**Background**

A flavour and fragrance house compounds samples by hand, weighing dozens of liquids into one pot. It needs a gravimetric dispensing machine that does this unattended. About six machines a year will be built for its laboratories.

**Goals**

- Places for 400 liquid ingredients, at least 350 of them fitted from the start. No two ingredients share a wetted path.
- Samples from 20 g to 3.5 kg, each ingredient to within 5 mg.
- 500 pours an hour.
- Nothing drips into a pot from an ingredient that isn't being poured.
- At least eight empty pots wait under cover.
- Provision for 25 warmed ingredients later.

**Constraints**

- Pots: steel, 170 mm in diameter, 190 mm high, with a rim 184 mm across; 0.7 kg empty. The site's pot loop delivers them at the front left and takes them away at the rear, with their bases 995 mm above the floor.
- Ingredients come from above, from vessels under nitrogen at 0.3 to 1 bar.
- Space: 4,800 mm long, 2,900 mm deep with the pot store, and 2,450 mm high. Mass up to 1,100 kg.
- Every section must pass a goods entrance 900 mm wide.
- Every ingredient's shut-off can be reached within 450 mm of an opening.
- Supplies: 400 V three-phase at 16 A, and air at 6 bar.
- The room is ventilated and isn't a classified explosion zone. Spilt oils and solvents, and some vapour, are normal; a build-up of vapour must stop the machine.
- Operators stand beside it all day. Moving parts are guarded, the pot ports included, and the emergency stop follows IEC 60204-1.

# The design

**One scale, so one open valve**

A recipe is weighed ingredient by ingredient, so only one valve has to open at a time. Giving each of 393 fitted valves its own coil would mean 786 coil leads over a field full of liquid. I let the coils travel instead. A single coil would need a vertical axis as well; five coils, one for each row, need only the horizontal one.

Each valve is a turned body 27 mm across, of acetal but for ten of steel, so the valves stand at 30 mm pitch. Five rows of 80 make 400 places in 2.44 m. Four rows would add 20 columns, or 600 mm, and take the machine from 4,314 to about 4,900 mm, which is over the limit. The rows are 96 mm apart, which leaves windows 56 mm high for the tubes. The field leans forward by 8°.

A bought operator with a spring and an FFKM-tipped plunger shuts each valve. The spring gives 1.2 N, and 1 bar on the 2.8 mm seat adds 0.6 N, so opening takes just under 1.9 N. I estimate the coil's pull at 9 N, still to be tested. A 20 mm air cylinder at 2 bar pushes each coil onto its valve with 63 N (314 mm² × 0.2 N/mm²). Drawn back, the coil passes the valves by 4 mm. It seats after 25 mm of a 30 mm stroke, and the last 5 mm take up the errors of a welded frame.

That push also sizes the rack. One 40 × 6 mm rung of the valve plate, spanning 1,442 mm between uprights, would bend about 28 mm under 63 N (FL³/48EI). Ribs behind the plates cut the span to 330 mm at most, and the bending to about 0.3 mm.

**Bringing the pot to 400 nozzles**

The nozzles could gather over a fixed scale, which would weigh more calmly. But lines from the ends of the field would grow by some 1.2 m, and a 2.7 mm bore holds 5.7 ml a metre: 7 ml more of an ingredient stranded in each. So the nozzles stand in one straight row at 6 mm pitch, in four bars of 100 holes, and the scale travels beneath them. That row has only seven holes to spare, too few for the warmed ingredients, and a further bar would need more gutter and more travel. So the last bar has a second row of 25 holes, 8 mm in front of the first. Plugs close all the free holes.

The pot's rim passes 18 mm under the nozzle tips. Between them lies a gutter 30 mm wide, which two air slides draw back for a pour. It runs the whole length, so it uncovers every nozzle at once, and about 28 of them stand over the pot; at the right end the warmed row will add up to 25. During a pour, only their own valves keep those from dripping.

**What the belts must stop**

Each carriage has an axis of its own, both of one design: track rollers on hardened shafts in an aluminium beam, with a 32 mm AT10 belt. The servo gives 2.4 N m, so at the belt there are 2.4 × 8 × 0.95 / 0.0398 = 458 N, and 1.7 m/s at 3,300 rpm. Accelerating the scale carriage, about 20 kg with a full pot, at 1.5 m/s² takes only 30 N. Stopping is what sizes the drive. The shorter overrun is 70 mm, which asks for 1.7² / (2 × 0.07) = 21 m/s², or about 410 N; the rotor, which acts like 24 kg at the belt, takes 500 N more. The drive peaks at 1,200 N. That is 48 N m at the pulley, against the gearhead's 50. The stop takes 58 mm, which leaves 7 ms for switch and controller; that delay must be worked out, and the overrun lengthened if need be. Eight belt teeth in each clamp hold 1,880 N against 1,200 N and 650 N of pretension, so the margin is thin and the tension must be set by measurement. The pulley's two 6004 bearings share at most 2,500 N, well inside their static rating of about 5 kN each.

The head's mast is a 6 mm plate. The scale's bracket is folded from 6 mm sheet, and its web passes through a slot between the front apron and the drip trays, so apron and trays keep most spills off the axis.

**Pots in, pots out**

A belt conveyor, which runs through a side housing into the cabinet, holds ten waiting pots at 190 mm pitch. Twelve full pots weigh 50 kg; at a friction of 0.3 they need 148 N × 0.032 m = 4.7 N m, and the worm gearmotor gives 25. A rodless cylinder carries a guided lift and a gripper, whose fingers reach under the pot's rim, so the grip doesn't depend on friction. Pot, gripper and fingers weigh about 6 kg, or 58 N, against the lift's 150 N.

**Steel that can be wiped, in sections that can be moved**

The frame is 40 × 40 × 2 mm tube in 304 stainless steel, TIG welded. Slotted aluminium profile would go together faster, but its slots would fill with oil. At six machines a year the sheet parts are laser-cut, and folded where they need edges. Rails are sawn, and threads in the 2 mm walls are rivet nuts. The 2,358 valve bodies a year are turned, which also cuts the seat in the same chucking as the operator's thread. The panes are 6 mm toughened glass; they lift off pegs and come out by hand.

The side housing is a weldment of its own, bolted on at site. Inside, the frame comes first, then the conveyor's frame, the valve plates with their bodies set on the bench, both axes, nozzles and gutter, operators, product tubes, carriages, the conveyor's drums, the handler, controls and cables, and last the panes and panels. An operator is exchanged from the front as one unit.

One cable chain feeds each carriage. The head's chain carries 24 V, five coil signals, a fieldbus and one air hose. The cylinders vent above open pots, so that air first passes a membrane dryer with a carbon filter.

**Against the brief**

- Ingredients: met, 400 places with 393 fitted (350 asked), each with its own valve, line and nozzle, and fed through the roof.
- Sample size: met for the load; a full pot of 4.2 kg and the 0.85 kg pan stand on a 6 kg scale.
- 5 mg: to be tested, and the hardest target. The scale reads 1 mg, but a drop hanging from a 1 mm bore can weigh nearly 10 mg (π × 1 mm × 0.03 N/m / g), and more if it wets the whole 3 mm tip, so the last of a dose must be shot off in short pulses, from tips ground thinner than drawn.
- 500 pours an hour: missed for large samples, to be tested for small ones. Of 7.2 s, the longest move between two pours takes 2.9 s, as the scale runs slowly near the rear port, and coil and gutter take 0.4 s. That leaves 3.9 s to pour and settle, which thick oils may exceed. At 1 bar a 1 mm nozzle passes at most 11 g/s (0.785 mm² × 14.1 m/s), but 3.5 kg in 24 pours needs 146 g each, or 13 s. Either the bores of valve and nozzle grow, or the buyer must be asked for more time. A pot's first move from the handover and its last one back take up to 4.0 s each, and changing pots about 11 s.
- No foreign drips: met while travelling; during a pour to be tested, as above.
- Waiting pots: met, ten for the eight asked.
- Warmed ingredients: met as a provision. There are thirty blanked places and a 200 W heating plate. The head reaches 25 of the places before its limit switch (3,795 − 1,065 = 2,730 mm of 2,753); the sixth column lies past it and stays blank. Their 25 nozzle holes lie over the gutter, and the scale reaches the last of them (3,451 − 520 = 2,931 mm of 2,956). The roof has slots for their lines. The warmed valves and their lines are still to be designed when they are wanted.
- Pot handover: met, with the belt at 995 mm.
- Space: met, 4,314 × 2,615 mm, and 2,216 mm high to the tube ends, in 4,800 × 2,900 × 2,450.
- Mass: estimated at 950 kg of 1,100, to be weighed. Tube, sheet and glass alone make about 640 kg, and the rest roughly 400 kg more, so that estimate looks low and the margin thin; every part must be added up before release.
- Entrance: met; the side housing is the widest section, 750 mm over its feet, of 900.
- Reach: met; the furthest valve seat is 363 mm from the front, of 450.
- Supplies: met, at about 2.5 kW of 11.
- Vapour: a sensor over the lower chamber's floor trips the stop circuit; its threshold is to be tested. Heavy vapour can also sink through the bracket's slot into the base, which still needs a sensor.
- Guarding and stop: designed as category 1, to be proved on the machine. The drives ramp down at 2 m/s² in 0.85 s, and torque goes off after 1 s. The panes' switches don't lock, and a hand at 1.6 m/s covers 1,360 mm in that ramp, with the head under 100 mm behind the glass. Locks that hold until the carriages stand must be added. The rear port is too near the scale for that ramp, so its light curtain calls a quick stop. A full pot starts to tip at about 9 m/s² (9.81 × 81 / 90), so from 1.7 m/s that stop would throw it over, and a thrown pot could hurt the hand. The controller therefore holds the scale to 0.5 m/s within 900 mm of the handover. That covers an 850 mm arm through the port, half the carriage and the end of the ramp (302 + 850 + 140 + 90 − 520 = 862 mm). To fall over, the pot must lift its centre of mass by 31 mm (√(81² + 90²) − 90), and 0.5 m/s lifts it by 13 mm at most (0.5² / (2 × 9.81)), however hard the stop. It may still rock and spill; I put the hand before the sample. Further out, the curtain calls the ramp. The limit rests on an ordinary controller, though, and a fault there could let the pot be thrown after all. Before release the risk assessment must settle whether a safety-rated monitor has to watch that speed.

Acetal must also be proved against each ingredient. Phenols such as eugenol attack it. For these, the last two fitted columns, ten places, have bodies of 316 stainless steel, which is dearer to turn. If a laboratory has more such ingredients, more bodies are turned in steel to the same drawing.

design.py (build123d, millimetres) builds the pieces and their assembly, and ends with product, the parts list, where each made piece names the folder of its shop programs. Its other words: bodies: what moves as one, the first standing still; joins: how the copies of a body hold; joints: a tree, each at 0 in the pose drawn; stops: copies that meet at the end of a range; couples: gears, screws, belts and cables; springs: their two ends; cables: drawn only; order: each copy with the way it comes from, and how far; show: about six seconds of the product at work; carries: the load of its use; yearly: how many are made in a year; spec: the ratings, loads, sizes and flows of such a product; drives: what moves each axis; tools: tool points with their payload; unit: two parts of one bought reducer or screw. Part 1 of 5:

FILE: design.py
"""A head carriage brings five magnet coils along a fixed field of needle valves, and a second
carriage brings the scale with its pot under the nozzle of the valve that is opened."""
import math
from collections import defaultdict
from contextlib import contextmanager

from build123d import *


# Frame
TUBE, TUBE_WALL, TUBE_R = 40, 2, 4
HALF = TUBE / 2
BLANK_W, BAY_W, BAYS = 630, 1140, 3
BAY_PITCH = BAY_W + TUBE
POST_X = [HALF] + [BLANK_W + 3 * HALF + k * BAY_PITCH for k in range(BAYS + 1)]
BAY_X = [x + BAY_PITCH / 2 for x in POST_X[1:-1]]
BLANK_X = TUBE + BLANK_W / 2
LENGTH = POST_X[-1] + HALF
DEPTH = 560
INNER = DEPTH - 2 * TUBE
FRONT_Y, REAR_Y = HALF, DEPTH - HALF
FLOOR_GAP, BASE_H = 120, 680
LOWER_H, UPPER_H, HATCH_H = 390, 630, 500
BASE_Z = FLOOR_GAP + HALF  # the centre lines of the rails
SILL_Z = BASE_Z + BASE_H + TUBE
MID_Z = SILL_Z + LOWER_H + TUBE
TOP_Z = MID_Z + UPPER_H + TUBE
HOUSING_Z = SILL_Z + HATCH_H + TUBE
BLANK_H = TOP_Z - HOUSING_Z - TUBE
HOUSING_H = HOUSING_Z - BASE_Z - TUBE
HOUSING_BAY, HOUSING_BAYS = 600, 3
HOUSING_Y = [-HALF - k * (HOUSING_BAY + TUBE) for k in range(HOUSING_BAYS + 1)]
HOUSING_L, HOUSING_W = HALF - HOUSING_Y[-1], BLANK_W + 2 * TUBE
LID_SCREWS = [70 + 260 * k for k in range(8)]
FOOT_PLATE_T, FOOT_THREAD = 16, 16
CROSS_Z, HANDLER_Z = 482, 1580
JOINT_Z, JOINT_ACCESS = (300, 770, 1240), 12  # the bolts of the side housing, which ships apart
FLOOR_INSET, AIR_ENTRY, MAINS_ENTRY, ENTRY_HOLE = 2, (450, 480), (600, 480), 16

# Panels, fascia and roof
SKIN, SKIN_R = 1.5, 1.5
PANEL_GAP, PANEL_SET, PANEL_LIP, PANEL_NOTCH = 3, 2.5, 15, 48
TAB, TAB_T, TAB_HOLE = 42, 5, 19
FASCIA_H, FASCIA_SCREW, FASCIA_RETURN = 213, 78, 38
FASCIA_Z = TOP_Z + HALF + FASCIA_H / 2
ROOF_Z = TOP_Z + HALF + FASCIA_H
STRIP_X, STRIP_W, STRIP_SCREW = (580, 2955), 36, 10
FASCIA_LEFT_SCREWS = (85, 480)
ROOF_END = LENGTH - 12
ROOF_JOINTS = (0, 1187, 2381, 3312, ROOF_END)  # the seams at 1187 and 3312 suit a 1250 brake
ROOF_BAR_X = (HALF, *ROOF_JOINTS[1:-1], ROOF_END - HALF)
ROOF_LIP, ROOF_SCREW_Y = 20, 180
PORT_W, PORT_H, PORT_R, PORT_Y = 204, 230, 12, -35
CURTAIN_W, CURTAIN_H, CURTAIN_D, CURTAIN_BEAM, CURTAIN_SCREWS, CURTAIN_LEAD = 25, 260, 50, 37, (120, 110), 25
STOP_HOLE, PORT_STOP_Y, BASE_STOP_AT = 22.5, 70, (-400, 130)

# Glazing and lights
GLASS, GLASS_Y, PANE_LIFT = 6, 3, 7
UPPER_PANE_X, UPPER_PANE_W, LOWER_PANE_W = 284, 565, 1134
GLASS_HOLE, BUSH_D, BUSH_L, BUSH_FLANGE = 9, 7, 5, 13  # each fitting floats 1 mm in the glass until it is tightened
HANDLE_X = {"upper": 187, "lower": 443}
SHOE_X = {"upper": 170, "lower": 423}
KEEPER_X = {"upper": (-228, 228), "lower": (505,)}
HANDLE_D, HANDLE_SPAN, HANDLE_RISE, HANDLE_R, HANDLE_THREAD_L, ROSE_T = 10, 105, 35, 15, 12, 1.2
FITTING_T, FITTING_Y = 18, 18
SHOE_W, SHOE_H, SHOE_SCREW_Z, PEG_D, PEG_H, PEG_LEAD = 36, 38, 20, 9, 8, 2.5
GUIDE_H, GUIDE_FLOOR, CORNER_W, CENTRE_W, CENTRE_TOP, GUIDE_SCREW = 52, 8, 62, 130, 30, 42
KEEPER_DROP, KEEPER_T, STOP_H, STOP_T = 24, 10, 34, 4  # holes keep two thicknesses from the glass's edge, EN 12150
SWITCH_SCREW, SWITCH_Y, LOWER_SWITCH_X, TAG_D, TAG_T, TAG_POCKET = 39, 32.5, 545, 12, 3, 11.9
LONG_TAG_T = 12  # a lower pane's tag reaches back to its switch, behind the stop strip
LIGHT_X, LIGHT_Y, LIGHT_DROP, LIGHT_D = 315, 70, 58, 38
BUTTON_Z, LAMP_Z, LAMP_OUT, LAMP_DROP, LAMP_LEAD = 1250, 1960, 24, 64, (90, TOP_Z + 32)
LAMP_LUG_L, LAMP_LUG_H, LAMP_LUG_T, LAMP_FOOT = 36, 22, 12, (5, 36)
GROMMET_HOLE, GROMMET_AT = 8, (LAMP_LEAD[0] - DEPTH / 2, LAMP_LEAD[1] - FASCIA_Z)

# Valve field: its own z is square to the leaning plates, its y runs up them
LEAN, FIELD_Y, FIELD_Z = 8, 336, 1625
FIELD = Pos(0, FIELD_Y, FIELD_Z) * Rot(90 + LEAN, 0, 0)
VALVE_PITCH, ROW_PITCH = 30, 96
ROWS = [ROW_PITCH * k for k in (2, 1, 0, -1, -2)]
LEFT_COLUMNS = [x + VALVE_PITCH * k for x, count in ((1113, 2), (1188, 44)) for k in range(count)]
RIGHT_COLUMNS = [2567 + VALVE_PITCH * k for k in range(34)]
COLUMNS = LEFT_COLUMNS + RIGHT_COLUMNS
FILLED = range(len(COLUMNS) - 1)  # the last column is spare
SPARE = [(0, 4), (1, 4)]  # and so are these places, by column and row
PHENOL_COLUMNS = FILLED[-2:]  # phenols attack acetal, so these valve bodies are of steel
UPRIGHT_X, HEATED_END = (1080, 2522, 3630), 3842
PLATE_T, PLATE_LOW, PLATE_HIGH, RUNG, WINDOW_R = 6, -275, 240, 20, 6
PLATE_SCREWS, PLATE_SCREW_X = (-250, 48, 222), 10
UPRIGHT_TOP = PLATE_SCREWS[-1] - HALF
RIB_W, RIB_H, RIB_THREAD_L = 10, 30, 10  # the ribs stand behind the plates' mullions
RIB_X, RIB_SCREWS = [COLUMNS[k] - 16 for k in (6, 16, 26, 36, 53, 63, 73)], [row - math.copysign(14, row) for row in ROWS[::2]]
HEATER_COLUMNS = (3662, 3692, 3735, 3765, 3795, 3825)
WARM_COLUMNS = HEATER_COLUMNS[:5]  # those that the head reaches before its limit switch
UPRIGHT_FOOT = (MID_Z + HALF - FIELD_Z - (PLATE_T + HALF) * math.sin(math.radians(LEAN))) / math.cos(math.radians(LEAN))
RACK_Y = (FIELD * Pos(0, UPRIGHT_FOOT, -PLATE_T - HALF)).position.Y
RACK_X = (1034, 3920)
SLOTTED_X, SLOTTED_W, SLOTTED_H, JUNCTION_Z, JUNCTION_SCREWS = 3882, 62, 553, 1588, (-35, 35)
VALVE_D, VALVE_H = 27, 14
VALVE_THREAD, VALVE_THREAD_PITCH, SPIGOT_L, SPIGOT_PLAIN, OUTLET_END, OUTLET_D = 8, 1, 10.5, 4, -16, 1.8  # behind the plate
VALVE_HOLE, VALVE_NUT = 8.4, (13, 4)  # flats and height of the thin nut, ISO 4035
CHAMBER_D, CHAMBER_FLOOR, SEAT_D, INLET_D = 9, 3, 2.8, 2
INLET_Z, INLET_THREAD, INLET_THREAD_L, INLET_CORE, INLET_CORE_L = 5.5, 6, 5, 5, 6.5  # a coned port for an M6 tube nut
POLE_D, POLE_TOP, POLE_FLATS, POLE_NUT_H = 9, 38.5, 12, 2.5  # the armature tube of a 9 mm solenoid operator
POLE_THREAD, POLE_THREAD_PITCH, POLE_THREAD_L, POLE_TAPPED, POLE_BORE = 10, 1, 5.5, 7, 7
NEEDLE_D, NEEDLE_TOP, NEEDLE_LIFT, SPRING_POCKET_D, SPRING_POCKET = 6.8, 27, 0.6, 3.3, 9
SPRING_WIRE, SPRING_D, SPRING_COILS, SPRING_FREE = 0.3, 3, 10, 13  # shuts with 1.2 N
SPRING_FITTED = SPRING_POCKET + NEEDLE_LIFT
TUBE_NUT_D, TUBE_NUT, TUBE_NUT_IN = 8, (14.5, 29), 4
SLEEVE_D, SLEEVE_Y, SLEEVE_L = 7, 37, 22
LINE_D, LINE_R, LINE_STEP, LINE_PITCH = 4, 12, 45, 6
FEED_TURN, FEED_DEPTH, FEED_TOP, FEED_SWING = 68, 58, 585, 22  # a line that would meet a roof bar is swung aside
ROOF_SLOT_Y, ROOF_SLOT_L, ROOF_SLOT_W = 326, 42, 5
OUTLET_DEPTH, OUTLET_LANES, OUTLET_JOG, LINE_PUSH = 29, (-5, -8), 24, 5
FAN_TURN, FAN_DROP, FAN_PITCH, FAN_OUT, FAN_END = 28, 42, 7, 8, 22

# Nozzles and drop catcher
NOZZLE_Y, NOZZLE_PITCH, NOZZLES_A_BAR, NOZZLE_BARS = DEPTH / 2, 6, 100, 4
NOZZLE_D, NOZZLE_BORE, NOZZLE_SEAT, NOZZLE_L, NOZZLE_TIP_Z = 3, 1, 3.1, 42, 1203
BAR_PITCH, BAR_W, BAR_T, BAR_SCREW_Y = NOZZLE_PITCH * NOZZLES_A_BAR, 70, 10, 320
WARM_Y = NOZZLE_Y - 8  # a second row in the last bar, for the warmed ingredients
ARM_X = [RACK_X[0] + HALF + BAR_PITCH * k for k in range(NOZZLE_BARS + 1)] + [RACK_X[1] - HALF]
ARM_Y, ARM_Z = 295, MID_Z - TUBE
SLIDE_Y, SLIDE_SCREW, SLIDE_H, TABLE_Y, TABLE_SCREW, CATCHER_STROKE = 440, 58, 34, 420, 20, 30
GUTTER_W, GUTTER_H, GUTTER_WALL, GUTTER_Z, GUTTER_ARM_T = 30, 10, 1, 1189, 3
DRAIN_X, DRAIN_D, DRAIN_BORE, DRAIN_Z, DRAIN_REACH, DRAIN_DROP, DRAIN_R = POST_X[2:4], 8, 6, 4.2, 130, 40, 16
SENSOR_X, SENSOR_Y, SENSOR_Z, SENSOR_ROD_D, EYE_X, EYE_DROP = 1105, 120, 914, 12, 1000, 18
SENSOR_ROUTE, SENSOR_R = (80, 110, 205, 218), 25  # back, down, right, down

# Belt axes: the origin is the middle of the drive pulley, and the saddle faces -y
AXIS_Y = 220
AXES = {"head": Pos(4070, AXIS_Y, 1935), "scale": Pos(3778, AXIS_Y, 720)}
HANGER_X = {"head": ROOF_JOINTS[1:-1], "scale": POST_X[1:-1]}
SADDLE_X = {"head": 1015, "scale": 520}
TRAVEL = {"head": [-90, 2833], "scale": [-90, 3036]}
BEAM_L, BEAM_HALF, END_HALF, END_W, END_BORE = 3460, 50, 55, 116, 90
PULLEY_SPAN = BEAM_L + 2 * END_HALF
SLOT_MOUTH, SLOT_LIP, SLOT_W, SLOT_DEPTH, BACK_SLOT, SIDE_SLOT = 8.2, 4, 17, 11, 34, 22
GUIDE_D, GUIDE_Y, GUIDE_Z = 10, -20, 21
ROLLER_D, ROLLER_W, ROLLER_X, ROLLER_Z = 35, 16, 85, 41.65  # track roller LFR5201-10
STUD_D, STUD_L, STUD_THROW, NUT_POCKET, NUT_POCKET_DEPTH = 10, 32, 0.75, 26, 16  # studs LFZ12 above and LFE12 below
TEETH, TOOTH_PITCH, PULLEY_R, PULLEY_HALF, BELT_W, BELT_T = 25, 10, 38.9, 18.5, 32, 2.5  # AT10
BELT_BACK = -PULLEY_R - BELT_T
SADDLE_L, SADDLE_H, SADDLE_BACK, SADDLE_FACE, SADDLE_CHANNEL, SADDLE_SCREW = 260, 130, -13, -61, 54, 45
CLAMP_T, CLAMP_X, CLAMP_SCREW, CLAMP_SUNK, WIPER_T, WIPER_SCREW = 8, 65, (20, 20.5), 10, 10, (-48, 50)
CLAMP_TEETH, GROOVE_FLOOR, GROOVE_DEPTH, FLANK = 8, 5.2, 2.6, 25  # AT10; eight teeth hold 1880 N at each end of the belt
CLAMP_L, GROOVES = CLAMP_TEETH * TOOTH_PITCH, [TOOTH_PITCH * (k - (CLAMP_TEETH - 1) / 2) for k in range(CLAMP_TEETH)]
TENSION_TRAVEL, JACK_AT, JACK_L = 14, (-35, 22), 25  # two set screws push one clamp on; 3.4 mm stretch the belt to 650 N
JACK_LUG_L, JACK_LUG_TOP, JACK_LUG_R, BELT_LANE = 16, -30, 6, BELT_W + 2
COVER_T, COVER_SCREWS, TONGUE_SCREWS = 15, [(x, y) for x in (-35, 45) for y in (-51.5, 51.5)], (-75, -115)
BEARING_BORE, BEARING_D, BEARING_W, BEARING_SHOULDER, SHAFT_D = 20, 42, 12, 36, 25  # 6004
FIXED_SEAT, FLOATING_SEAT = (BEARING_D - 0.02, BEARING_W), (BEARING_D + 0.02, BEARING_W + 0.5)  # bore and depth: N7, and G7 with end float
DOWEL_D, DOWEL_L, DOWELS, DOWEL_TIGHT, DOWEL_FREE = 5, 16, [(-22, 51.5), (32, -51.5)], 4.98, 5.02
KEY_L, KEY_W, KEY_FLOOR = 28, 8, SHAFT_D / 2 - 4
BELL_H, BELL_D, BELL_BORE, GEAR_CIRCLE, MOTOR_CIRCLE, GEAR_RATIO = 64, 80, 60, 70, 115, 8
BELL_FLANGE, BELL_FLANGE_T, BELL_CIRCLE, BELL_PILOT, BELL_RECESS, BELL_RECESS_DEPTH = 104, 16, 92, 2, 82, 9
COUPLING_D, COUPLING_L, COUPLING_HUB = 56, 54, 18
GEAR_Z = -BEAM_HALF - COVER_T + BELL_PILOT - BELL_H
GEAR_FLANGE, GEAR_RING, GEAR_ADAPTER, GEAR_THREAD_L = 14, 30, 44, 12
MOTOR_Z, MOTOR_W, MOTOR_L = GEAR_Z - GEAR_FLANGE - GEAR_RING - GEAR_ADAPTER, 105, 250
HANGER_W, HANGER_T, HANGER_L, HANGER_SLOT, GUSSET_W, GUSSET_X = 60, 8, 268, 15, 100, -14.5  # the slots set the axis' height
STOP_BAR_T, STOP_SCREWS, STOP_FACE, STOP_BUFFER_Y = 15, (0, -30), 15, -45
SWITCH_T, OVERRUN = 10, (70, 80)  # from each limit switch to its buffer; a drive's quick stop from full speed takes 58
FACE_Y = AXIS_Y + SADDLE_FACE
HEAD_X, SCALE_X = SADDLE_X["head"], SADDLE_X["scale"]

# Head carriage and cable chains
MAST_T, MAST_LOW, MAST_X, MAST_SHOULDER, MAST_SLOPE = 6, 1396, (830, 1140), 1862, 55
HOSE_SLOT_X, HOSE_SLOT_L, HOSE_SLOT_W, HOSE_SLOT_Z = 1010, 60, 12, [1832 - 95 * k for k in range(len(ROWS))]
COIL_X, COIL_BAR_W, CHEEK_T, CHEEK_SCREWS, CHEEK_THREAD_L, FEED_HOLE, FEED_HOLE_Z = 1065, 40, 10, (1450, 1610, 1770), 12, 10, 1596
CHEEK_X = COIL_X + COIL_BAR_W / 2
CYLINDER_W, CYLINDER_L, CYLINDER_STROKE, CYLINDER_SCREW, ROD_OUT = 36, 67, 30, 11, 6  # ISO 21287, 20 bore
CUP_D, CUP_L, CUP_TIP, COIL_D, COIL_L, FLUX_RING_T, FLUX_BORE = 28, 25, 42.5, 24, 17, 4, 11
CUP_DEPTH, CYLINDER_FRONT = FLUX_RING_T + COIL_L, CUP_TIP + CUP_L + ROD_OUT
COIL_STROKE = CUP_TIP + CUP_DEPTH - POLE_TOP  # until the cup's floor lies on the pole; the cylinder's further stroke takes up the welded frame's error
TERMINAL_AT, TERMINAL_SCREWS = (885, 1728), [(x, y) for x in (-35, 35) for y in (-77, 77)]
BOX_AT, BOX_W, BOX_H, BOX_D, BOX_SCREWS = (890, 1490), 110, 130, 45, [(0, -56), (0, 56)]  # on the mast's back
BOARD_W, BOARD_H, BOARD_T, BOARD_HOLE, BOARD_SCREWS = 92, 92, 1.6, 3.2, [(x, y) for x in (-41, 41) for y in (-41, 41)]
COIL_PLUGS, TERMINAL_FEED, BOARD_INLET, BOARD_INPUTS = [(28 - 11 * k, 38) for k in range(5)], (-28, 38), (26, -38), (-5, -38)
CHAIN_W, CHAIN_H, CHAIN_WALL, CHAIN_R, CHAIN_LINK, CHAIN_RUN, CHAIN_TAIL, CHAIN_Y = 53, 42, 2, 101, 62, 1550, 186, 70
CHAIN_START, TOW_W, TOW_T, TOW_SCREW = 95, 50, 4, 14  # from the saddle's middle
TROUGH_Z = {"head": 1322, "scale": CROSS_Z + HALF}
TROUGH_L, TROUGH_W, TROUGH_H, TROUGH_LEAD, ANCHOR_L, ANCHOR_SCREWS = 3040, 60, 30, 55, 50, (-36, -14)

# Left end of the upper chamber: the partition, the duct that leads to the head's chain, and the air dryer that stands on it
PARTITION_X, PARTITION_Z, PARTITION_NOTCH, PARTITION_TABS = POST_X[1] + HALF, (MID_Z + HALF + 2, 1878), (100, 1418), (1430, 1875)
DUCT_X, DUCT_W, DUCT_H, DUCT_LIP, DUCT_TOP, DUCT_T, DUCT_SCREWS = (712, 890), 60, 97, 20, 1372, 2, (740, 860)
DRYER_X, DRYER_W, DRYER_D, DRYER_H, DRYER_NECK, DRYER_NECK_D = 745, 56, 45, 345, 78, 32
MANIFOLD_X, MANIFOLD_H, MANIFOLD_SCREWS, PORT_L = (726, 920), 50, (775, 825), 12

# Scale, handler and conveyor
PLATFORM_Z, PLATFORM_L, PLATFORM_R, SPILL_D, SPILL_Y = 895, 230, 12, 12, 95
SCALE_W, SCALE_H, SCALE_FEET = 150, 80, [(-60, -60), (60, -60), (0, 60)]
PAN_Z, PAN_D, PAN_T, PAN_RIM, SHIELD_D, SHIELD_H, SHIELD_LEAD = 995, 180, 12, 6, 224, 135, 35
POT_D, POT_H, POT_RIM_D, POT_RIM_T, POT_PITCH, POTS_WAITING = 170, 190, 184, 3, 190, 10
HANDOVER, LIFT, JAW_STROKE = 320, 50, 12
CONVEYOR_X = SCALE_X - HANDOVER
BARREL_X, BARREL_SCREWS = SCALE_X - HANDOVER / 2, [(x, y) for x in (-262, 262) for y in (-10, 10)]
SLIDER_Z, LIFT_PLATE_Z, GRIPPER_Z, JAW_Z = 1494, 1316, 1276, 1262  # their undersides
LIFT_SCREWS, GRIPPER_SCREW, JAW_SCREWS = [(x, y) for x in (-50, 50) for y in (-15, 15)], 17, (17, 31)
FINGER_T, FINGER_W, FINGER_Y, FINGER_LOW = 2, 60, 104, 1174.5  # the fingers pass 5.5 under the pot's rim
DRUM_D, DRUM_L, DRUM_Y, BAND_W, BAND_T = 60, 170, (-1880, 480), 160, 2
DRUM_Z = PAN_Z - BAND_T - DRUM_D / 2
LANE_W, SIDE_T, SIDE_TOP, BED_T, DEAD_PLATE = 176, 6, 1025, 3, (23, 60)  # the dead plates, from the drums' axes
DEAD_PLATE_DROP = 1  # under the belt's face, so that the belt keeps the pot's weight
FIXING_Y, FIXING_L, FIXING_W, FIXING_SCREW, FIXING_SLOT = (*HOUSING_Y[1:3], FRONT_Y), 34, 30, 18, 8  # the slots line the conveyor up with the handler
SIDE_ENDS = (DRUM_Y[0] - DEAD_PLATE[1], DRUM_Y[1] + DEAD_PLATE[1])
FLANGE_BOLT, JOURNAL_HOLE, TAKE_UP_T, TAKE_UP, TAKE_UP_SCREWS = 35.5, 24, 8, 6, [(z, -42) for z in (-25, 25)]
TORQUE_BOLTS, SCANNER_BOLTS = [(DRUM_Y[0] + 72, DRUM_Z + z) for z in (-40, 40)], [(NOZZLE_Y + y, 1008) for y in (-20, 20)]
TRAYS, TRAY_L, TRAY_Y, TRAY_H, TRAY_ARM_X, TRAY_LUG = 4, 860, (179, 516), 16, 300, (15, 30)
TRAY_X = [POST_X[1] + HALF + TRAY_L * (k + 0.5) for k in range(TRAYS)]
TRAY_ARM_Y = TRAY_Y[0] - 1 - TRAY_LUG[0]
APRON_W, APRON_H, APRON_DROP, APRON_SCREWS = 105, 25, 6, (-310, 310)

# Controls
CABINET_AT, CABINET_W, CABINET_H, CABINET_D, CABINET_BOLT = (BAY_X[1], 300), 800, 560, 210, (340, 60)
CONTROL_PLATE_T, CONTROL_BOSS, CONTROL_BOLTS = 4, 12, [(x, y) for x in (-355, 355) for y in (-235, 235)]
DRIVE_AT, DRIVE_SCREW = [(-260, 90), (-160, 90)], 105
HAT_RAILS = {"Hat rail": ((0, -130), 660, (-310, 0, 310)), "Short hat rail": ((260, 170), 130, (-50, 50))}  # middle, length and screws
CASE_STUD, DOOR_STUD = (330, -265), (330, -200)
GLAND_X, GLAND_PITCH, GLAND_ROWS, TERMINAL_DEPTH = -360, 50, (110, 160), 25
OVER_TERMINALS = {name: CONTROL_BOSS + CONTROL_PLATE_T + TERMINAL_DEPTH for name in ("mains", "heater")}  # these drop straight onto their breakers
LEAD_OUTS = [  # the diameter of each cable that leaves the enclosure, column by column; each has a gland of its own
    {"box supply": 8, "box safety": 8}, {"right stop": 5, "earth": 4}, {"head resolver": 8, "head motor": 12}, {"scale switch 3": 4, "scale switch 2": 4},
    {"scale resolver": 8, "scale motor": 12}, {"conveyor": 8, "scale switch 1": 4}, {"left stop": 5, "port stop": 5}, {"hatch stop": 5, "dump valve": 5},
    {"port curtain": 4, "hatch curtain": 4}, {"handler supply": 5, "handler bus": 6}, {"head supply": 8, "head bus": 6}, {"coil signals": 5, "scale": 4},
    {"mains": 12}, {"heater": 8}, {"scanner": 5}]
GLANDS = {12: (15, 22, 6), 16: (19, 25, 8), 20: (24, 28, 12)}  # by thread: flats, height and the cable that it takes
GLAND_PIECES = {12: "Gland M12", 16: "Gland", 20: "Gland M20"}
AIR_PLATE_X, AIR_PLATE_W, AIR_TERMINAL_Z, SERVICE_Z, SERVICE_SCREWS = 570, 140, 1730, 1530, [(-35, 17), (35, 17)]
ISOLATOR_AT, ISOLATOR_SHAFT, ISOLATOR_HOLE = (240, HAT_RAILS["Short hat rail"][0][1]), 8, 10  # 610 above the floor
CABINET_Z = BASE_Z + HALF + CABINET_H / 2

# Fasteners; every thread on the axes, carriages, handler and conveyor is set with threadlocker
CLEAR = {3: 3.4, 4: 4.5, 5: 5.5, 6: 6.6, 8: 9}
SUNK = {5: (10, 8), 6: (11, 7)}  # counterbores: diameter and depth
PITCH = {3: 0.5, 4: 0.7, 5: 0.8, 6: 1, 8: 1.25, 10: 1.5, 16: 2}
CAP_HEAD = {3: (5.5, 3, 2.5), 4: (7, 4, 3), 5: (8.5, 5, 4), 6: (10, 6, 5), 8: (13, 8, 6)}
BUTTON_HEAD = {5: (9.5, 2.75, 3), 8: (14, 4.4, 5)}
WASHER = {6: (12, 6.4, 1.6), 8: (16, 8.4, 1.6), 10: (20, 10.5, 2)}
RIVET_HOLE, RIVET_THREAD = {4: 6, 5: 7, 6: 9}, (3, 9)  # blind rivet nuts, flush, wherever a screw goes into a 2 mm wall

X, Y, Z = Vector(1, 0, 0), Vector(0, 1, 0), Vector(0, 0, 1)
CUT = Mode.SUBTRACT
STANDING = (Align.CENTER, Align.CENTER, Align.MIN)


# Features that the pieces are built from

def block(x, y, z, mode=Mode.ADD):
    """A block between two values on each axis; a single value is a width about zero."""
    spans = [sorted(v) if isinstance(v, tuple) else (-v / 2, v / 2) for v in (x, y, z)]
    with Locations(tuple(low for low, _ in spans)):
        Box(*(high - low for low, high in spans), align=Align.MIN, mode=mode)


def rods(d, starts, length, way=Z, mode=Mode.ADD):
    with Locations(*[Plane(start, z_dir=way) for start in starts]):
        Cylinder(d / 2, length, align=STANDING, mode=mode)


def rod(d, start, length, way=Z):
    rods(d, [start], length, way)


def holes(d, starts, depth, way=Z):
    rods(d, starts, depth, way, CUT)


def tapped(d, starts, depth, way=Z, pitch=None):
    """Blind tapped holes: the thread, and the core drilled three pitches further."""
    pitch = pitch or PITCH[d]
    holes(d, starts, depth, way)
    holes(round(d - pitch + 0.01, 1), starts, depth + 3 * pitch, way)


def turned(profile, mode=Mode.ADD):
    """A body of revolution about z, from corners (radius, z)."""
    with BuildSketch(Plane.XZ) as half:
        Polygon(*profile, align=None)
    revolve(half.sketch, Axis.Z, mode=mode)


def ring(outside, bore, low, high):
    turned([(bore / 2, low), (outside / 2, low), (outside / 2, high), (bore / 2, high)])


def flange(start, end, height, t=SKIN, r=SKIN_R):
    """Folds a flange up from the edge of a sheet that lies on z = 0, to the left of start -> end."""
    along = Vector(end) - Vector(start)
    with BuildSketch(Plane(Vector(end), x_dir=along.cross(Z), z_dir=-along)) as section:
        with Locations((0, r + t)):
            Circle(r + t)
            Circle(r, mode=CUT)
            Rectangle(r + t, r + t, align=(Align.MIN, Align.MAX), mode=Mode.INTERSECT)
        with Locations((r, r + t)):
            Rectangle(t, height - r - t, align=Align.MIN)
    extrude(section.sketch, along.length)


def corners(x, y):
    return [(i * x, j * y) for i in (-1, 1) for j in (-1, 1)]


def bolt_circle(d):
    return corners(d / 2 * math.cos(math.pi / 4), d / 2 * math.sin(math.pi / 4))


def on(z, points):
    return [(x, y, z) for x, y in points]


def plate(x, y, t, *patterns, corner=0):
    """A flat piece on z = 0 between two values of x and of y, with patterns (diameter, centres) of holes."""
    (x0, x1), (y0, y1) = (v if isinstance(v, tuple) else (-v / 2, v / 2) for v in (x, y))
    with BuildPart() as piece:
        with BuildSketch() as outline:
            with Locations((x0, y0)):
                Rectangle(x1 - x0, y1 - y0, align=Align.MIN)
            if corner:
                fillet(outline.vertices(), corner)
            for d, centres in patterns:
                with Locations(*centres):
                    Circle(d / 2, mode=CUT)
        extrude(amount=t)
    return piece.part


def on_wall(wall, centres):
    return [X * x + (Y if abs(wall.Z) else Z) * offset + wall * HALF for x, offset in centres]


def tube(length, *patterns, mitres=(0, 0)):
    """Frame tube along x from 0; patterns are (diameter, the wall's outward way, [(x, offset across)]).
    A mitre moves an end along x by its tangent times z."""
    with BuildPart() as piece:
        with BuildSketch(Plane.YZ.offset(-TUBE)):
            RectangleRounded(TUBE, TUBE, TUBE_R)
            RectangleRounded(TUBE - 2 * TUBE_WALL, TUBE - 2 * TUBE_WALL, TUBE_R - TUBE_WALL, mode=CUT)
        extrude(amount=length + 2 * TUBE)
        for x, mitre, keep in zip((0, length), mitres, (Keep.TOP, Keep.BOTTOM)):
            split(bisect_by=Plane((x, 0, 0), z_dir=(1, 0, -math.tan(math.radians(mitre)))), keep=keep)
        for d, wall, centres in patterns:
            holes(d, on_wall(wall, centres), TUBE_WALL + 1, -wall)
    return piece.part


def channel(length, width, height, wall, nuts_at=()):
    with BuildPart() as piece:
        block((0, length), width, (0, height))
        block((0, length), width - 2 * wall, (wall, height), CUT)
        for x in nuts_at:
            holes(RIVET_HOLE[5], [(x, 0, 0)], wall)
    return piece.part


# Frame

def in_bay(xs, offset=0):
    return [(BAY_W / 2 + x, offset) for x in xs]


def pane_middles(row):
    return (-UPPER_PANE_X, UPPER_PANE_X) if row == "upper" else (0,)


def shoe_places(row):
    return [middle + side * SHOE_X[row] for middle in pane_middles(row) for side in (-1, 1)]


CORNER_SCREWS = (GUIDE_SCREW - BAY_W / 2, BAY_W / 2 - GUIDE_SCREW)
SWITCH_X = shoe_places("upper")[1:3]
LONG_RAIL = LENGTH - TUBE
POST_L = TOP_Z - FLOOR_GAP
HANDLER_BEAM_X = (TUBE + HALF, TUBE + BLANK_W)
JOINT_BOLTS = [(z - FLOOR_GAP, 0) for z in JOINT_Z]
FIXING_X = [CONVEYOR_X + side * (LANE_W / 2 + SIDE_T + FIXING_SCREW) for side in (-1, 1)]
LOWER_PANE_NUTS = [(5, Z, in_bay([*shoe_places("lower"), *CORNER_SCREWS], FITTING_Y - HALF))]
UPPER_PANE_NUTS = [(5, Z, in_bay([*shoe_places("upper"), *CORNER_SCREWS, -GUIDE_SCREW, GUIDE_SCREW], FITTING_Y - HALF)),
                   (4, Z, in_bay([x + side * SWITCH_SCREW for x in SWITCH_X for side in (-1, 1)], SWITCH_Y - HALF))]
RIVET_NUTS = {  # for each tube: (thread, the wall's outward way, [(x, offset across)])
    "Front top rail": [(5, Y, [(x - HALF + side * LIGHT_X, 0) for x in BAY_X for side in (-1, 1)])],
    "Joint corner post": [(6, -Y, JOINT_BOLTS)],
    "Joint post": [(6, -Y, JOINT_BOLTS)],
    "Sill rail": [*LOWER_PANE_NUTS, (5, Y, in_bay(APRON_SCREWS))],
    "Rear sill rail": LOWER_PANE_NUTS,
    "Middle rail": [*UPPER_PANE_NUTS, (5, Y, in_bay((-LIGHT_X, LIGHT_X)))],
    "Left middle rail": [*UPPER_PANE_NUTS, (5, Y, in_bay((-LIGHT_X, LIGHT_X, *(x - BAY_X[0] for x in DUCT_SCREWS))))],
    "Rear middle rail": UPPER_PANE_NUTS,
    "Conveyor rail": [(6, Z, [(x - TUBE, 0) for x in FIXING_X])],
    "Roof bar": [(5, Z, [(INNER / 2 + y, x) for x, y in corners(STRIP_SCREW, ROOF_SCREW_Y)])],
    "Bearer": [(5, Z, [(CABINET_AT[1] + CABINET_D / 2 - TUBE + side * CABINET_BOLT[1], 0) for side in (-1, 1)])],
    "Fascia post": [(5, Z, [(FASCIA_H / 2 + side * FASCIA_SCREW, 0) for side in (-1, 1)])],
    "Strip post": [(5, Z, [(FASCIA_H / 2 + z, x) for x, z in corners(STRIP_SCREW, FASCIA_SCREW)])],
    "Housing top rail": [(5, Z, [(x, 0) for x in LID_SCREWS])],
    "Rack upright": [(5, Z, [(y - UPRIGHT_FOOT, side * PLATE_SCREW_X) for y in PLATE_SCREWS[:-1] for side in (-1, 1)])],
    "Rack top rail": [(5, Z, [(x - UPRIGHT_X[0] + HALF + side * PLATE_SCREW_X, 0) for x in UPRIGHT_X for side in (-1, 1)][1:])],
    "Nozzle arm": [(5, -Z, [(BAR_SCREW_Y - ARM_Y, side * PLATE_SCREW_X) for side in (-1, 1)] + [(SLIDE_Y - ARM_Y + side * SLIDE_SCREW, 0) for side in (-1, 1)])],
    "Handler beam": [(5, -Z, [(BARREL_X + x - HANDLER_BEAM_X[0], y) for x, y in BARREL_SCREWS])],
}
ANCHOR_NUTS = [CHAIN_RUN - CHAIN_TAIL + x - TROUGH_LEAD for x in ANCHOR_SCREWS]


def nut_holes(piece):
    return [(RIVET_HOLE[d], wall, centres) for d, wall, centres in RIVET_NUTS[piece]]


def make_corner_post():
    return tube(POST_L, mitres=(0, 45))


def make_inner_post():
    return tube(POST_L - HALF)


def make_joint_corner_post():
    return tube(POST_L, *nut_holes("Joint corner post"), mitres=(0, 45))


def make_joint_post():
    return tube(POST_L - HALF, *nut_holes("Joint post"))


def make_button_post():
    return tube(POST_L - HALF, (19, -Y, [(BUTTON_Z - FLOOR_GAP, 0)]), (GROMMET_HOLE, Y, [(BUTTON_Z - FLOOR_GAP, 0)]))


def make_front_top_rail():
    return tube(LONG_RAIL, *nut_holes("Front top rail"), mitres=(-45, 45))


def make_rear_top_rail():
    return tube(LONG_RAIL, mitres=(-45, 45))


def make_bay_rail():
    return tube(BAY_W)


def make_sill_rail():
    return tube(BAY_W, *nut_holes("Sill rail"))


def make_rear_sill_rail():
    return tube(BAY_W, *nut_holes("Rear sill rail"))


def make_middle_rail():
    return tube(BAY_W, *nut_holes("Middle rail"))


def make_left_middle_rail():
    return tube(BAY_W, *nut_holes("Left middle rail"))


def make_rear_middle_rail():
    return tube(BAY_W, *nut_holes("Rear middle rail"))


def make_short_rail():
    return tube(BLANK_W)


def make_conveyor_rail():
    return tube(BLANK_W, *nut_holes("Conveyor rail"))


def make_cross_rail():
    return tube(INNER)


def make_roof_bar():
    return tube(INNER, *nut_holes("Roof bar"))


def make_bearer():
    return tube(INNER, *nut_holes("Bearer"))


def make_roof_post():
    return tube(FASCIA_H)


def make_fascia_post():
    return tube(FASCIA_H, *nut_holes("Fascia post"))


def make_strip_post():
    return tube(FASCIA_H, *nut_holes("Strip post"))


def make_housing_post():
    return tube(HOUSING_Z - HALF - FLOOR_GAP)


def make_bolted_housing_post():
    return tube(HOUSING_Z - HALF - FLOOR_GAP, (CLEAR[6], Y, JOINT_BOLTS), (JOINT_ACCESS, -Y, JOINT_BOLTS))


def make_housing_rail():
    return tube(HOUSING_BAY)


def make_housing_top_rail():
    return tube(HOUSING_L, *nut_holes("Housing top rail"))


def make_rack_rail():
    return tube(RACK_X[1] - RACK_X[0])


def make_rack_upright():
    return tube(UPRIGHT_TOP - UPRIGHT_FOOT, *nut_holes("Rack upright"), mitres=(LEAN, 0))


def make_rack_top_rail():
    return tube(UPRIGHT_X[-1] - UPRIGHT_X[0] + TUBE, *nut_holes("Rack top rail"))


def make_rack_rib():
    """Lies as an upright does, flush with its front."""
    with BuildPart() as rib:
        block((-TUBE, UPRIGHT_TOP - UPRIGHT_FOOT), RIB_W, (HALF - RIB_H, HALF))
        split(bisect_by=Plane((0, 0, 0), z_dir=(1, 0, -math.tan(math.radians(LEAN)))))
        tapped(5, [(y - UPRIGHT_FOOT, 0, HALF) for y in RIB_SCREWS], RIB_THREAD_L, -Z)
    return rib.part


def make_nozzle_arm():
    return tube(REAR_Y - 4 - ARM_Y, *nut_holes("Nozzle arm"))


def make_rack_tie():  # lies on a nozzle arm, and butts on the rack rail and the rear rail
    return tube(REAR_Y - RACK_Y - TUBE)


def make_tray_arm():
    return tube(REAR_Y - TRAY_ARM_Y)


def make_tray_lug():  # its slope leads the tray down behind it
    length, height = TRAY_LUG
    with BuildPart() as lug:
        with BuildSketch():
            Polygon((0, 0), (length, 0), (length, height / 3), (length / 3, height), (0, height), align=None)
        extrude(amount=TAB_T)
    return lug.part


def make_floor_sheet():
    return plate(BAY_W - 2 * FLOOR_INSET, DEPTH - 2 * FLOOR_INSET, SKIN)


def make_short_floor_sheet():  # air and mains come in here
    return plate(BLANK_W - 2 * FLOOR_INSET, DEPTH - 2 * FLOOR_INSET, SKIN, (ENTRY_HOLE, [(x - BLANK_X, y - DEPTH / 2) for x, y in (AIR_ENTRY, MAINS_ENTRY)]))


def make_housing_floor_sheet():
    return plate(HOUSING_W - 2 * FLOOR_INSET, HOUSING_BAY - 2 * FLOOR_INSET, SKIN)


def make_handler_beam():
    return tube(HANDLER_BEAM_X[1] - HANDLER_BEAM_X[0], *nut_holes("Handler beam"))


def make_foot_plate():
    return plate(TUBE, TUBE, FOOT_PLATE_T, (FOOT_THREAD, [(0, 0)]), corner=TUBE_R)


def make_corner_tab():
    with BuildPart() as tab:
        with BuildSketch():
            Polygon((0, 0), (TAB, 0), (TAB, TAB_HOLE), (TAB_HOLE, TAB), (0, TAB), align=None)
            with Locations((TAB_HOLE, TAB_HOLE)):
                Circle(5 / 2, mode=CUT)
        extrude(amount=TAB_T)
    return tab.part


def make_hanger():
    with BuildPart() as hanger:
        with BuildSketch():
            with Locations((0, -BEAM_HALF)):
                Rectangle(HANGER_W, HANGER_L, align=(Align.CENTER, Align.MIN))
            with Locations((0, -BACK_SLOT), (0, BACK_SLOT)):
                SlotOverall(HANGER_SLOT, CLEAR[8], rotation=90, mode=CUT)
        extrude(amount=HANGER_T)
    return hanger.part


def make_hanger_gusset():
    low, high = -BEAM_HALF, HANGER_L - BEAM_HALF
    with BuildPart() as gusset:
        with BuildSketch():
            Polygon((0, low), (12, low), (GUSSET_W, high - 12), (GUSSET_W, high), (0, high), align=None)
        extrude(amount=PLATE_T)
    return gusset.part


def make_rack_stay():  # backs a hanger of the head's axis, and hangs the rack's top rail from the same roof bar
    low, high = -BEAM_HALF, HANGER_L - BEAM_HALF
    origin = AXES["head"].position + Y * (BEAM_HALF + HANGER_T)
    front, back = ((FIELD * Pos(0, PLATE_SCREWS[-1] + HALF, -PLATE_T - z)).position - origin for z in (TUBE_R + 1, TUBE - TUBE_R - 4))
    with BuildPart() as stay:
        with BuildSketch():
            Polygon((0, low), (front.Y, front.Z), (back.Y, back.Z), (back.Y, high - GUSSET_W), (GUSSET_W, high - 12), (GUSSET_W, high), (0, high), align=None)
        extrude(amount=PLATE_T)
    return stay.part


def make_chain_trough():
    return channel(TROUGH_L, TROUGH_W, TROUGH_H, TUBE_WALL, ANCHOR_NUTS)


def make_trough_bracket():
    return plate(TUBE, TROUGH_W, TROUGH_Z["head"] - MID_Z - HALF)


def make_stop_strip():
    return plate(LOWER_PANE_W, (-STOP_H, 0), STOP_T, (4, [(LOWER_SWITCH_X + side * 8, -STOP_H / 2) for side in (-1, 1)]))


def make_slotted_upright():
    with BuildPart() as upright:
        with BuildSketch():
            Rectangle(SLOTTED_W, SLOTTED_H, align=(Align.CENTER, Align.MIN))
            with Locations(*[(-14, 55 + 92 * k) for k in range(6)]):
                SlotOverall(56, 14, rotation=90, mode=CUT)
            with Locations(*[(18, JUNCTION_Z - MID_Z - HALF + z) for z in JUNCTION_SCREWS]):
                Circle(CLEAR[5] / 2, mode=CUT)
        extrude(amount=PLATE_T)
    return upright.part


def lamp_lug_blank():
    with BuildPart() as blank:
        with BuildSketch() as outline:
            Rectangle(LAMP_LUG_L, LAMP_LUG_H, align=(Align.MIN, Align.CENTER))
            fillet(outline.vertices().group_by(Axis.X)[-1], 7)
            Rectangle(*LAMP_FOOT, align=(Align.MIN, Align.CENTER))
        extrude(amount=LAMP_LUG_T)
    return blank.part


def make_lamp_lug():
    with BuildPart() as lug:
        add(lamp_lug_blank())
        holes(8, [(LAMP_OUT, -LAMP_LUG_H / 2, LAMP_LUG_T / 2)], LAMP_LUG_H, Y)
    return lug.part


AIR_PLATE_Z = (HOUSING_Z - 10, TOP_Z + 10)


def make_air_plate():
    return plate(AIR_PLATE_W, AIR_PLATE_Z, PLATE_T, (5, [(x, AIR_TERMINAL_Z + y) for x, y in TERMINAL_SCREWS] + [(x, SERVICE_Z + y) for x, y in SERVICE_SCREWS]))


PARTITION_SCREWS = [(DEPTH / 2 + side * (INNER / 2 - TAB_HOLE), z + rise * TAB_HOLE) for side in (-1, 1) for z, rise in zip(PARTITION_TABS, (1, -1))]


def make_partition():
    """Parts the valves' chamber from the handler's bay; its x is the machine's y, its y the machine's z."""
    with BuildPart() as partition:
        add(plate((TUBE + 2, DEPTH - TUBE - 2), PARTITION_Z, SKIN, (CLEAR[6], PARTITION_SCREWS)))
        block((0, PARTITION_NOTCH[0]), (0, PARTITION_NOTCH[1]), (0, SKIN), CUT)  # for the head's cables and hose
    return partition.part


def make_cable_duct():
    """A channel, upside down; the longer leg is screwed to the rail."""
    (x0, x1), y = DUCT_X, DUCT_W / 2 - 2 * DUCT_T
    with BuildPart() as duct:
        block(DUCT_X, 2 * y, (0, DUCT_T))
        flange((x1, y), (x0, y), DUCT_H, DUCT_T, DUCT_T)
        flange((x0, -y), (x1, -y), DUCT_LIP, DUCT_T, DUCT_T)
        holes(CLEAR[5], [(x, 0, 0) for x in MANIFOLD_SCREWS], DUCT_T)
        holes(CLEAR[6], [(x, DUCT_W / 2, DUCT_TOP - MID_Z) for x in DUCT_SCREWS], DUCT_T, -Y)
    return duct.part


DRYER_PORTS = [(x + side * PORT_L, 0, MANIFOLD_H / 2) for x, side in zip(MANIFOLD_X, (-1, 1))]


def make_air_dryer():
    """The case of the membrane stands on its manifold by a neck, through which the air rises and comes back."""
    with BuildPart() as dryer:
        with BuildSketch(Plane.XY.offset(MANIFOLD_H + DRYER_NECK)):
            with Locations((DRYER_X, 0)):
                RectangleRounded(DRYER_W, DRYER_D, 3)
        extrude(amount=DRYER_H)
        rod(DRYER_NECK_D, (DRYER_X, 0, MANIFOLD_H), DRYER_NECK)
        block(MANIFOLD_X, DRYER_D, (0, MANIFOLD_H))
        for port, toward in zip(DRYER_PORTS, (X, -X)):
            rod(12, port, PORT_L, toward)
        holes(5, [(x, 0, 0) for x in MANIFOLD_SCREWS], 12)
    return dryer.part


def make_apron():
    with BuildPart() as apron:
        block(LOWER_PANE_W, (0, APRON_W), (0, SKIN))
        flange((-LOWER_PANE_W / 2, 0), (LOWER_PANE_W / 2, 0), APRON_H)
        holes(CLEAR[6], [(x, -SKIN_R, HALF - APRON_DROP) for x in APRON_SCREWS], SKIN, -Y)
    return apron.part


def make_drip_tray():  # its corners are drawn open, as folded; they are then welded shut
    x, y = TRAY_L / 2 - SKIN - SKIN_R - 0.5, (TRAY_Y[1] - TRAY_Y[0]) / 2 - SKIN - SKIN_R
    with BuildPart() as tray:
        block(2 * x, 2 * y, (0, SKIN))
        for side in (-1, 1):
            flange((-side * (x - 1), -side * y), (side * (x - 1), -side * y), TRAY_H)
            flange((side * x, -side * (y - 1)), (side * x, side * (y - 1)), TRAY_H)
    return tray.part


# Panels, fascia and roof

def panel_screws(width, height):
    return corners(width / 2 - TAB_HOLE, height / 2 - TAB_HOLE)


def panel(width, height, *patterns, port=None):
    """A folded panel for an opening; its lips stop short of the corners, where it lies on the tabs."""
    x, y = (v / 2 - PANEL_GAP - SKIN - SKIN_R for v in (width, height))
    lip_x, lip_y = (v / 2 - PANEL_NOTCH for v in (width, height))
    with BuildPart() as sheet:
        with BuildSketch():
            RectangleRounded(2 * x, 2 * y, 2)
            with Locations(*panel_screws(width, height)):
                Circle(CLEAR[6] / 2, mode=CUT)
            if port:
                with Locations(port):
                    RectangleRounded(PORT_W, PORT_H, PORT_R, mode=CUT)
            for d, centres in patterns:
                with Locations(*centres):
                    Circle(d / 2, mode=CUT)
        extrude(amount=SKIN)
        for side in (-1, 1):
            flange((-side * lip_x, -side * y), (side * lip_x, -side * y), PANEL_LIP)
            flange((side * x, -side * lip_y), (side * x, side * lip_y), PANEL_LIP)
    return sheet.part


def make_blank_panel():
    return panel(BLANK_W, BLANK_H)


def make_base_panel():
    return panel(BAY_W, BASE_H)


SWITCH_AT = (-ISOLATOR_AT[0], ISOLATOR_AT[1] + (CABINET_H - BASE_H) / 2)


def make_switch_panel():
    return panel(BAY_W, BASE_H, (ISOLATOR_HOLE, [SWITCH_AT]))


def make_stop_panel():
    return panel(BAY_W, BASE_H, (STOP_HOLE, [BASE_STOP_AT]))


def make_short_base_panel():
    return panel(BLANK_W, BASE_H)


PORT_AT = {"Port panel": (BLANK_X - CONVEYOR_X, PORT_Y), "Hatch panel": (CONVEYOR_X - BLANK_X, PORT_Y)}
STOP_AT = {"Stop panel": BASE_STOP_AT, **{piece: (-x, PORT_STOP_Y) for piece, (x, _) in PORT_AT.items()}}
CURTAIN_X = {piece: [x + side * math.copysign(CURTAIN_SCREWS[0], x) for side in (-1, 1)] for piece, (x, _) in PORT_AT.items()}  # the curtain, then its mirror
CURTAIN_BOLTS = {piece: [(x, PORT_Y + side * CURTAIN_SCREWS[1]) for x in xs for side in (-1, 1)] for piece, xs in CURTAIN_X.items()}
CURTAIN_ENTRY = {piece: (xs[0], PORT_Y - CURTAIN_H / 2 - CURTAIN_LEAD) for piece, xs in CURTAIN_X.items()}


def guarded_panel(piece):
    """A panel with a port for the pots, a light curtain before it and a stop button beside it."""
    return panel(BLANK_W, HATCH_H, (STOP_HOLE, [STOP_AT[piece]]), (CLEAR[5], CURTAIN_BOLTS[piece]), (GROMMET_HOLE, [CURTAIN_ENTRY[piece]]), port=PORT_AT[piece])


def make_port_panel():  # the empty pots come in here
    return guarded_panel("Port panel")


def make_hatch_panel():  # the filled pots leave here
    return guarded_panel("Hatch panel")


def make_light_curtain():
    """Stands outside the panel, so that its beams pass 32 clear of a pot that waits in the port."""
    with BuildPart() as bar:
        block(CURTAIN_W, CURTAIN_H, (0, CURTAIN_D))
        block((CURTAIN_W / 2 - 1, CURTAIN_W / 2), PORT_H, (CURTAIN_BEAM - 6, CURTAIN_BEAM + 6), CUT)
        holes(5, [(0, side * CURTAIN_SCREWS[1], 0) for side in (-1, 1)], 10)
    return bar.part


def make_curtain_mirror():
    return make_light_curtain()


def edge_trim(width, height, r):
    """Rubber over the cut edge of an opening in the skin."""
    with BuildPart() as trim:
        for grow, z, t, mode in ((4, -1, SKIN + 2, Mode.ADD), (5, 0, SKIN, CUT), (0, 0, SKIN, Mode.ADD), (-1.5, -1, SKIN + 2, CUT)):
            with BuildSketch(Plane.XY.offset(z)) as outline:
                RectangleRounded(width + 2 * grow, height + 2 * grow, r + grow)
            extrude(outline.sketch, t, mode=mode)
    return trim.part


def make_port_trim():
    return edge_trim(PORT_W, PORT_H, PORT_R)


def make_lower_end_panel():
    return panel(INNER, BASE_H)


def make_upper_end_panel():
    return panel(INNER, TOP_Z - SILL_Z - TUBE)


def make_housing_panel():
    return panel(HOUSING_BAY, HOUSING_H)


def make_housing_lid():
    return plate((0, HOUSING_L), HOUSING_W, SKIN, (CLEAR[6], [(x, side * (HOUSING_W / 2 - HALF)) for x in LID_SCREWS for side in (-1, 1)]), corner=3)

def fascia_corner(length, screws):
    """A fascia sheet that is folded round the cabinet's corner at x = 0."""
    with BuildPart() as sheet:
        block((SKIN_R, length), FASCIA_H, (0, SKIN))
        flange((SKIN_R, FASCIA_H / 2), (SKIN_R, -FASCIA_H / 2), FASCIA_RETURN)
        holes(CLEAR[6], [(x, side * FASCIA_SCREW, 0) for x in screws for side in (-1, 1)], SKIN)
        holes(CLEAR[6], [(0, side * FASCIA_SCREW, SKIN + HALF) for side in (-1, 1)], SKIN, -X)
    return sheet.part


def make_left_fascia():
    return fascia_corner(STRIP_X[0] - 0.5, (*FASCIA_LEFT_SCREWS, STRIP_X[0] - STRIP_SCREW))


def make_right_fascia():
    return fascia_corner(ROOF_END - STRIP_X[1] - 0.5, (ROOF_END - STRIP_X[1] - STRIP_SCREW,))


def make_middle_fascia():
    span = STRIP_X[1] - STRIP_X[0]
    return plate(span - 1, FASCIA_H, SKIN, (CLEAR[6], corners(span / 2 - STRIP_SCREW, FASCIA_SCREW)))


def make_end_fascia():
    return plate(DEPTH - 4, FASCIA_H, SKIN, (CLEAR[6], corners(DEPTH / 2 - HALF, FASCIA_SCREW)), (GROMMET_HOLE, [GROMMET_AT]))


def make_joint_strip():
    return plate(STRIP_W, (-FASCIA_H / 2, FASCIA_H / 2 - ROOF_LIP), SKIN, (CLEAR[5], corners(STRIP_SCREW, FASCIA_SCREW)))


RISERS_X = [x + FEED_SWING * any(abs(x - bar) < HALF + LINE_D / 2 for bar in ROOF_BAR_X) for x in COLUMNS[:-1]]


def roof_screws(k):
    return [(x, side * ROOF_SCREW_Y) for x in (ROOF_BAR_X[k] + STRIP_SCREW, ROOF_BAR_X[k + 1] - STRIP_SCREW) for side in (-1, 1)]


def roof(k):
    """A roof sheet, upside down, with a lip at front and rear and a slot for each column's five feed lines."""
    x0, x1, y = ROOF_JOINTS[k] + 0.5, ROOF_JOINTS[k + 1] - 0.5, DEPTH / 2 + SKIN
    with BuildPart() as sheet:
        with BuildSketch():
            with Locations(((x0 + x1) / 2, 0)):
                Rectangle(x1 - x0, 2 * y)
            with Locations(*roof_screws(k)):
                Circle(CLEAR[6] / 2, mode=CUT)
            for x in (x for x in (*RISERS_X, *WARM_COLUMNS) if x0 < x < x1):
                with Locations((x, DEPTH / 2 - ROOF_SLOT_Y)):
                    SlotOverall(ROOF_SLOT_L, ROOF_SLOT_W, rotation=90, mode=CUT)
        extrude(amount=SKIN)
        flange((x0, -y), (x1, -y), ROOF_LIP)
        flange((x1, y), (x0, y), ROOF_LIP)
    return sheet.part


def make_roof_a():
    return roof(0)


def make_roof_b():
    return roof(1)


def make_roof_c():
    return roof(2)


def make_roof_d():
    return roof(3)


# Glazing: a pane's origin is on the rail under its middle, in the face of the frame

def pane_holes(row, height):
    return {"handle": [(side * HANDLE_X[row], height / 2 + end * HANDLE_SPAN / 2) for side in (-1, 1) for end in (-1, 1)],
            "shoe": [(side * SHOE_X[row], SHOE_SCREW_Z) for side in (-1, 1)],
            "keeper": [(x, height - KEEPER_DROP) for x in KEEPER_X[row]]}


def pane(row, width, height):
    with BuildPart() as glass:
        block(width, (GLASS_Y, GLASS_Y + GLASS), (1, height - PANE_LIFT))
        holes(GLASS_HOLE, [(x, GLASS_Y, z) for centres in pane_holes(row, height).values() for x, z in centres], GLASS, Y)
    return glass.part


def make_upper_pane():
    return pane("upper", UPPER_PANE_W, UPPER_H)


def make_lower_pane():
    return pane("lower", LOWER_PANE_W, LOWER_H)


def make_handle():
    x = HANDLE_SPAN / 2
    with BuildPart() as handle:
        with BuildLine() as path:
            FilletPolyline((-x, 0, 0), (-x, 0, HANDLE_RISE), (x, 0, HANDLE_RISE), (x, 0, 0), radius=HANDLE_R)
        with BuildSketch():
            with Locations((-x, 0)):
                Circle(HANDLE_D / 2)
        sweep(path=path.line)
        tapped(5, [(-x, 0, 0), (x, 0, 0)], HANDLE_THREAD_L)
    return handle.part


def make_rose():
    return plate_ring(15, 5.3, ROSE_T)


def plate_ring(outside, bore, t):
    with BuildPart() as washer:
        ring(outside, bore, 0, t)
    return washer.part


def make_pane_shoe():
    with BuildPart() as shoe:
        with BuildSketch(Plane.XZ):
            Rectangle(SHOE_W, SHOE_H - SHOE_W / 2, align=(Align.CENTER, Align.MIN))
            with Locations((0, SHOE_H - SHOE_W / 2)):
                Circle(SHOE_W / 2)
            with Locations((0, SHOE_SCREW_Z)):
                Circle(5 / 2, mode=CUT)
        extrude(amount=FITTING_T / 2, both=True)
        holes(PEG_D, [(0, 0, 0)], PEG_H)  # takes the head of a peg screw in the rail
        turned([(0, 0), (PEG_D / 2 + PEG_LEAD, 0), (PEG_D / 2, PEG_LEAD), (0, PEG_LEAD)], CUT)
        holes(TAG_POCKET, [(0, FITTING_T / 2, SHOE_SCREW_Z)], TAG_T, -Y)
    return shoe.part


def make_coded_tag(thickness=TAG_T):
    with BuildPart() as tag:
        rod(TAG_D, (0, 0, 0), thickness)
    return tag.part


def guide(outline, screws):
    with BuildPart() as piece:
        with BuildSketch(Plane.XZ):
            Polygon(*outline, align=None)
        extrude(amount=FITTING_T / 2, both=True)
        holes(CLEAR[5], [(x, 0, 0) for x in screws], GUIDE_FLOOR)
        holes(SUNK[5][0], [(x, 0, GUIDE_FLOOR) for x in screws], GUIDE_H)
    return piece.part


def make_corner_guide():
    return guide([(0, 0), (CORNER_W, 0), (CORNER_W, GUIDE_FLOOR), (CENTRE_TOP / 2, GUIDE_H), (0, GUIDE_H)], [GUIDE_SCREW])


def make_centre_guide():
    half = [(CENTRE_W / 2, 0), (CENTRE_W / 2, GUIDE_FLOOR), (CENTRE_TOP / 2, GUIDE_H)]
    return guide(half + [(-x, z) for x, z in reversed(half)], [-GUIDE_SCREW, GUIDE_SCREW])


def make_pot_magnet():
    with BuildPart() as magnet:
        rod(20, (0, 0, 0), KEEPER_T)
        holes(5, [(0, 0, 0)], 8)
    return magnet.part


def make_pane_switch():
    with BuildPart() as switch:
        block(88, 10, (0, 25))
        holes(CLEAR[4], [(side * SWITCH_SCREW, 0, 0) for side in (-1, 1)], 25)
    return switch.part


def make_lower_pane_switch():
    with BuildPart() as switch:
        block(30, (-85, -4), (0, 16))
        holes(CLEAR[4], [(side * 8, -STOP_H / 2, 0) for side in (-1, 1)], 16)
    return switch.part


def make_tube_light():
    with BuildPart() as light:
        rod(LIGHT_D, (-LIGHT_X - 24, 0, 0), 2 * LIGHT_X + 48, X)
        for side in (-1, 1):
            holes(20, [(side * (LIGHT_X + 24), 0, 0)], 14, -side * X)
    return light.part


def make_light_holder():
    with BuildPart() as holder:
        rod(50, (-24, 0, 0), 48, X)
        rod(56, (-7, 0, 0), 14, X)
        block(20, (TUBE - LIGHT_Y, TUBE - LIGHT_Y + 10), (0, LIGHT_DROP + 32))
        holes(LIGHT_D, [(-24, 0, 0)], 48, X)
        holes(CLEAR[5], [(0, TUBE - LIGHT_Y, LIGHT_DROP + HALF)], 10, Y)
    return holder.part


def make_light_plug():
    with BuildPart() as plug:
        turned([(0, -12), (10, -12), (10, 0), (LIGHT_D / 2, 0), (LIGHT_D / 2, 10), (13, 55), (7, 58), (7, 66), (0, 66)])
    return plug.part


def make_lamp_base():
    with BuildPart() as base:
        turned([(0, 10), (4, 10), (4, 0), (7, 0), (7, -6), (3, -8), (3, 14 - LAMP_DROP), (18, 10 - LAMP_DROP), (20, -LAMP_DROP), (0, -LAMP_DROP)])
    return base.part


def make_lamp_dome():
    with BuildPart() as dome:
        rod(38, (0, 0, -LAMP_DROP), 24, -Z)
        fillet(dome.edges().sort_by(Axis.Z)[0], 16)
    return dome.part


def make_reset_button():
    with BuildPart() as button:
        turned([(0, -24), (9.5, -24), (9.5, 0), (14, 0), (13, 3), (5, 3), (5, 2), (0, 2)])
    return button.part


def make_stop_button():
    with BuildPart() as button:
        turned([(0, -45), (11.1, -45), (11.1, 0), (15, 0), (15, 12), (9, 12), (9, 20), (20, 20), (20, 28), (12, 33), (0, 34)])
    return button.part
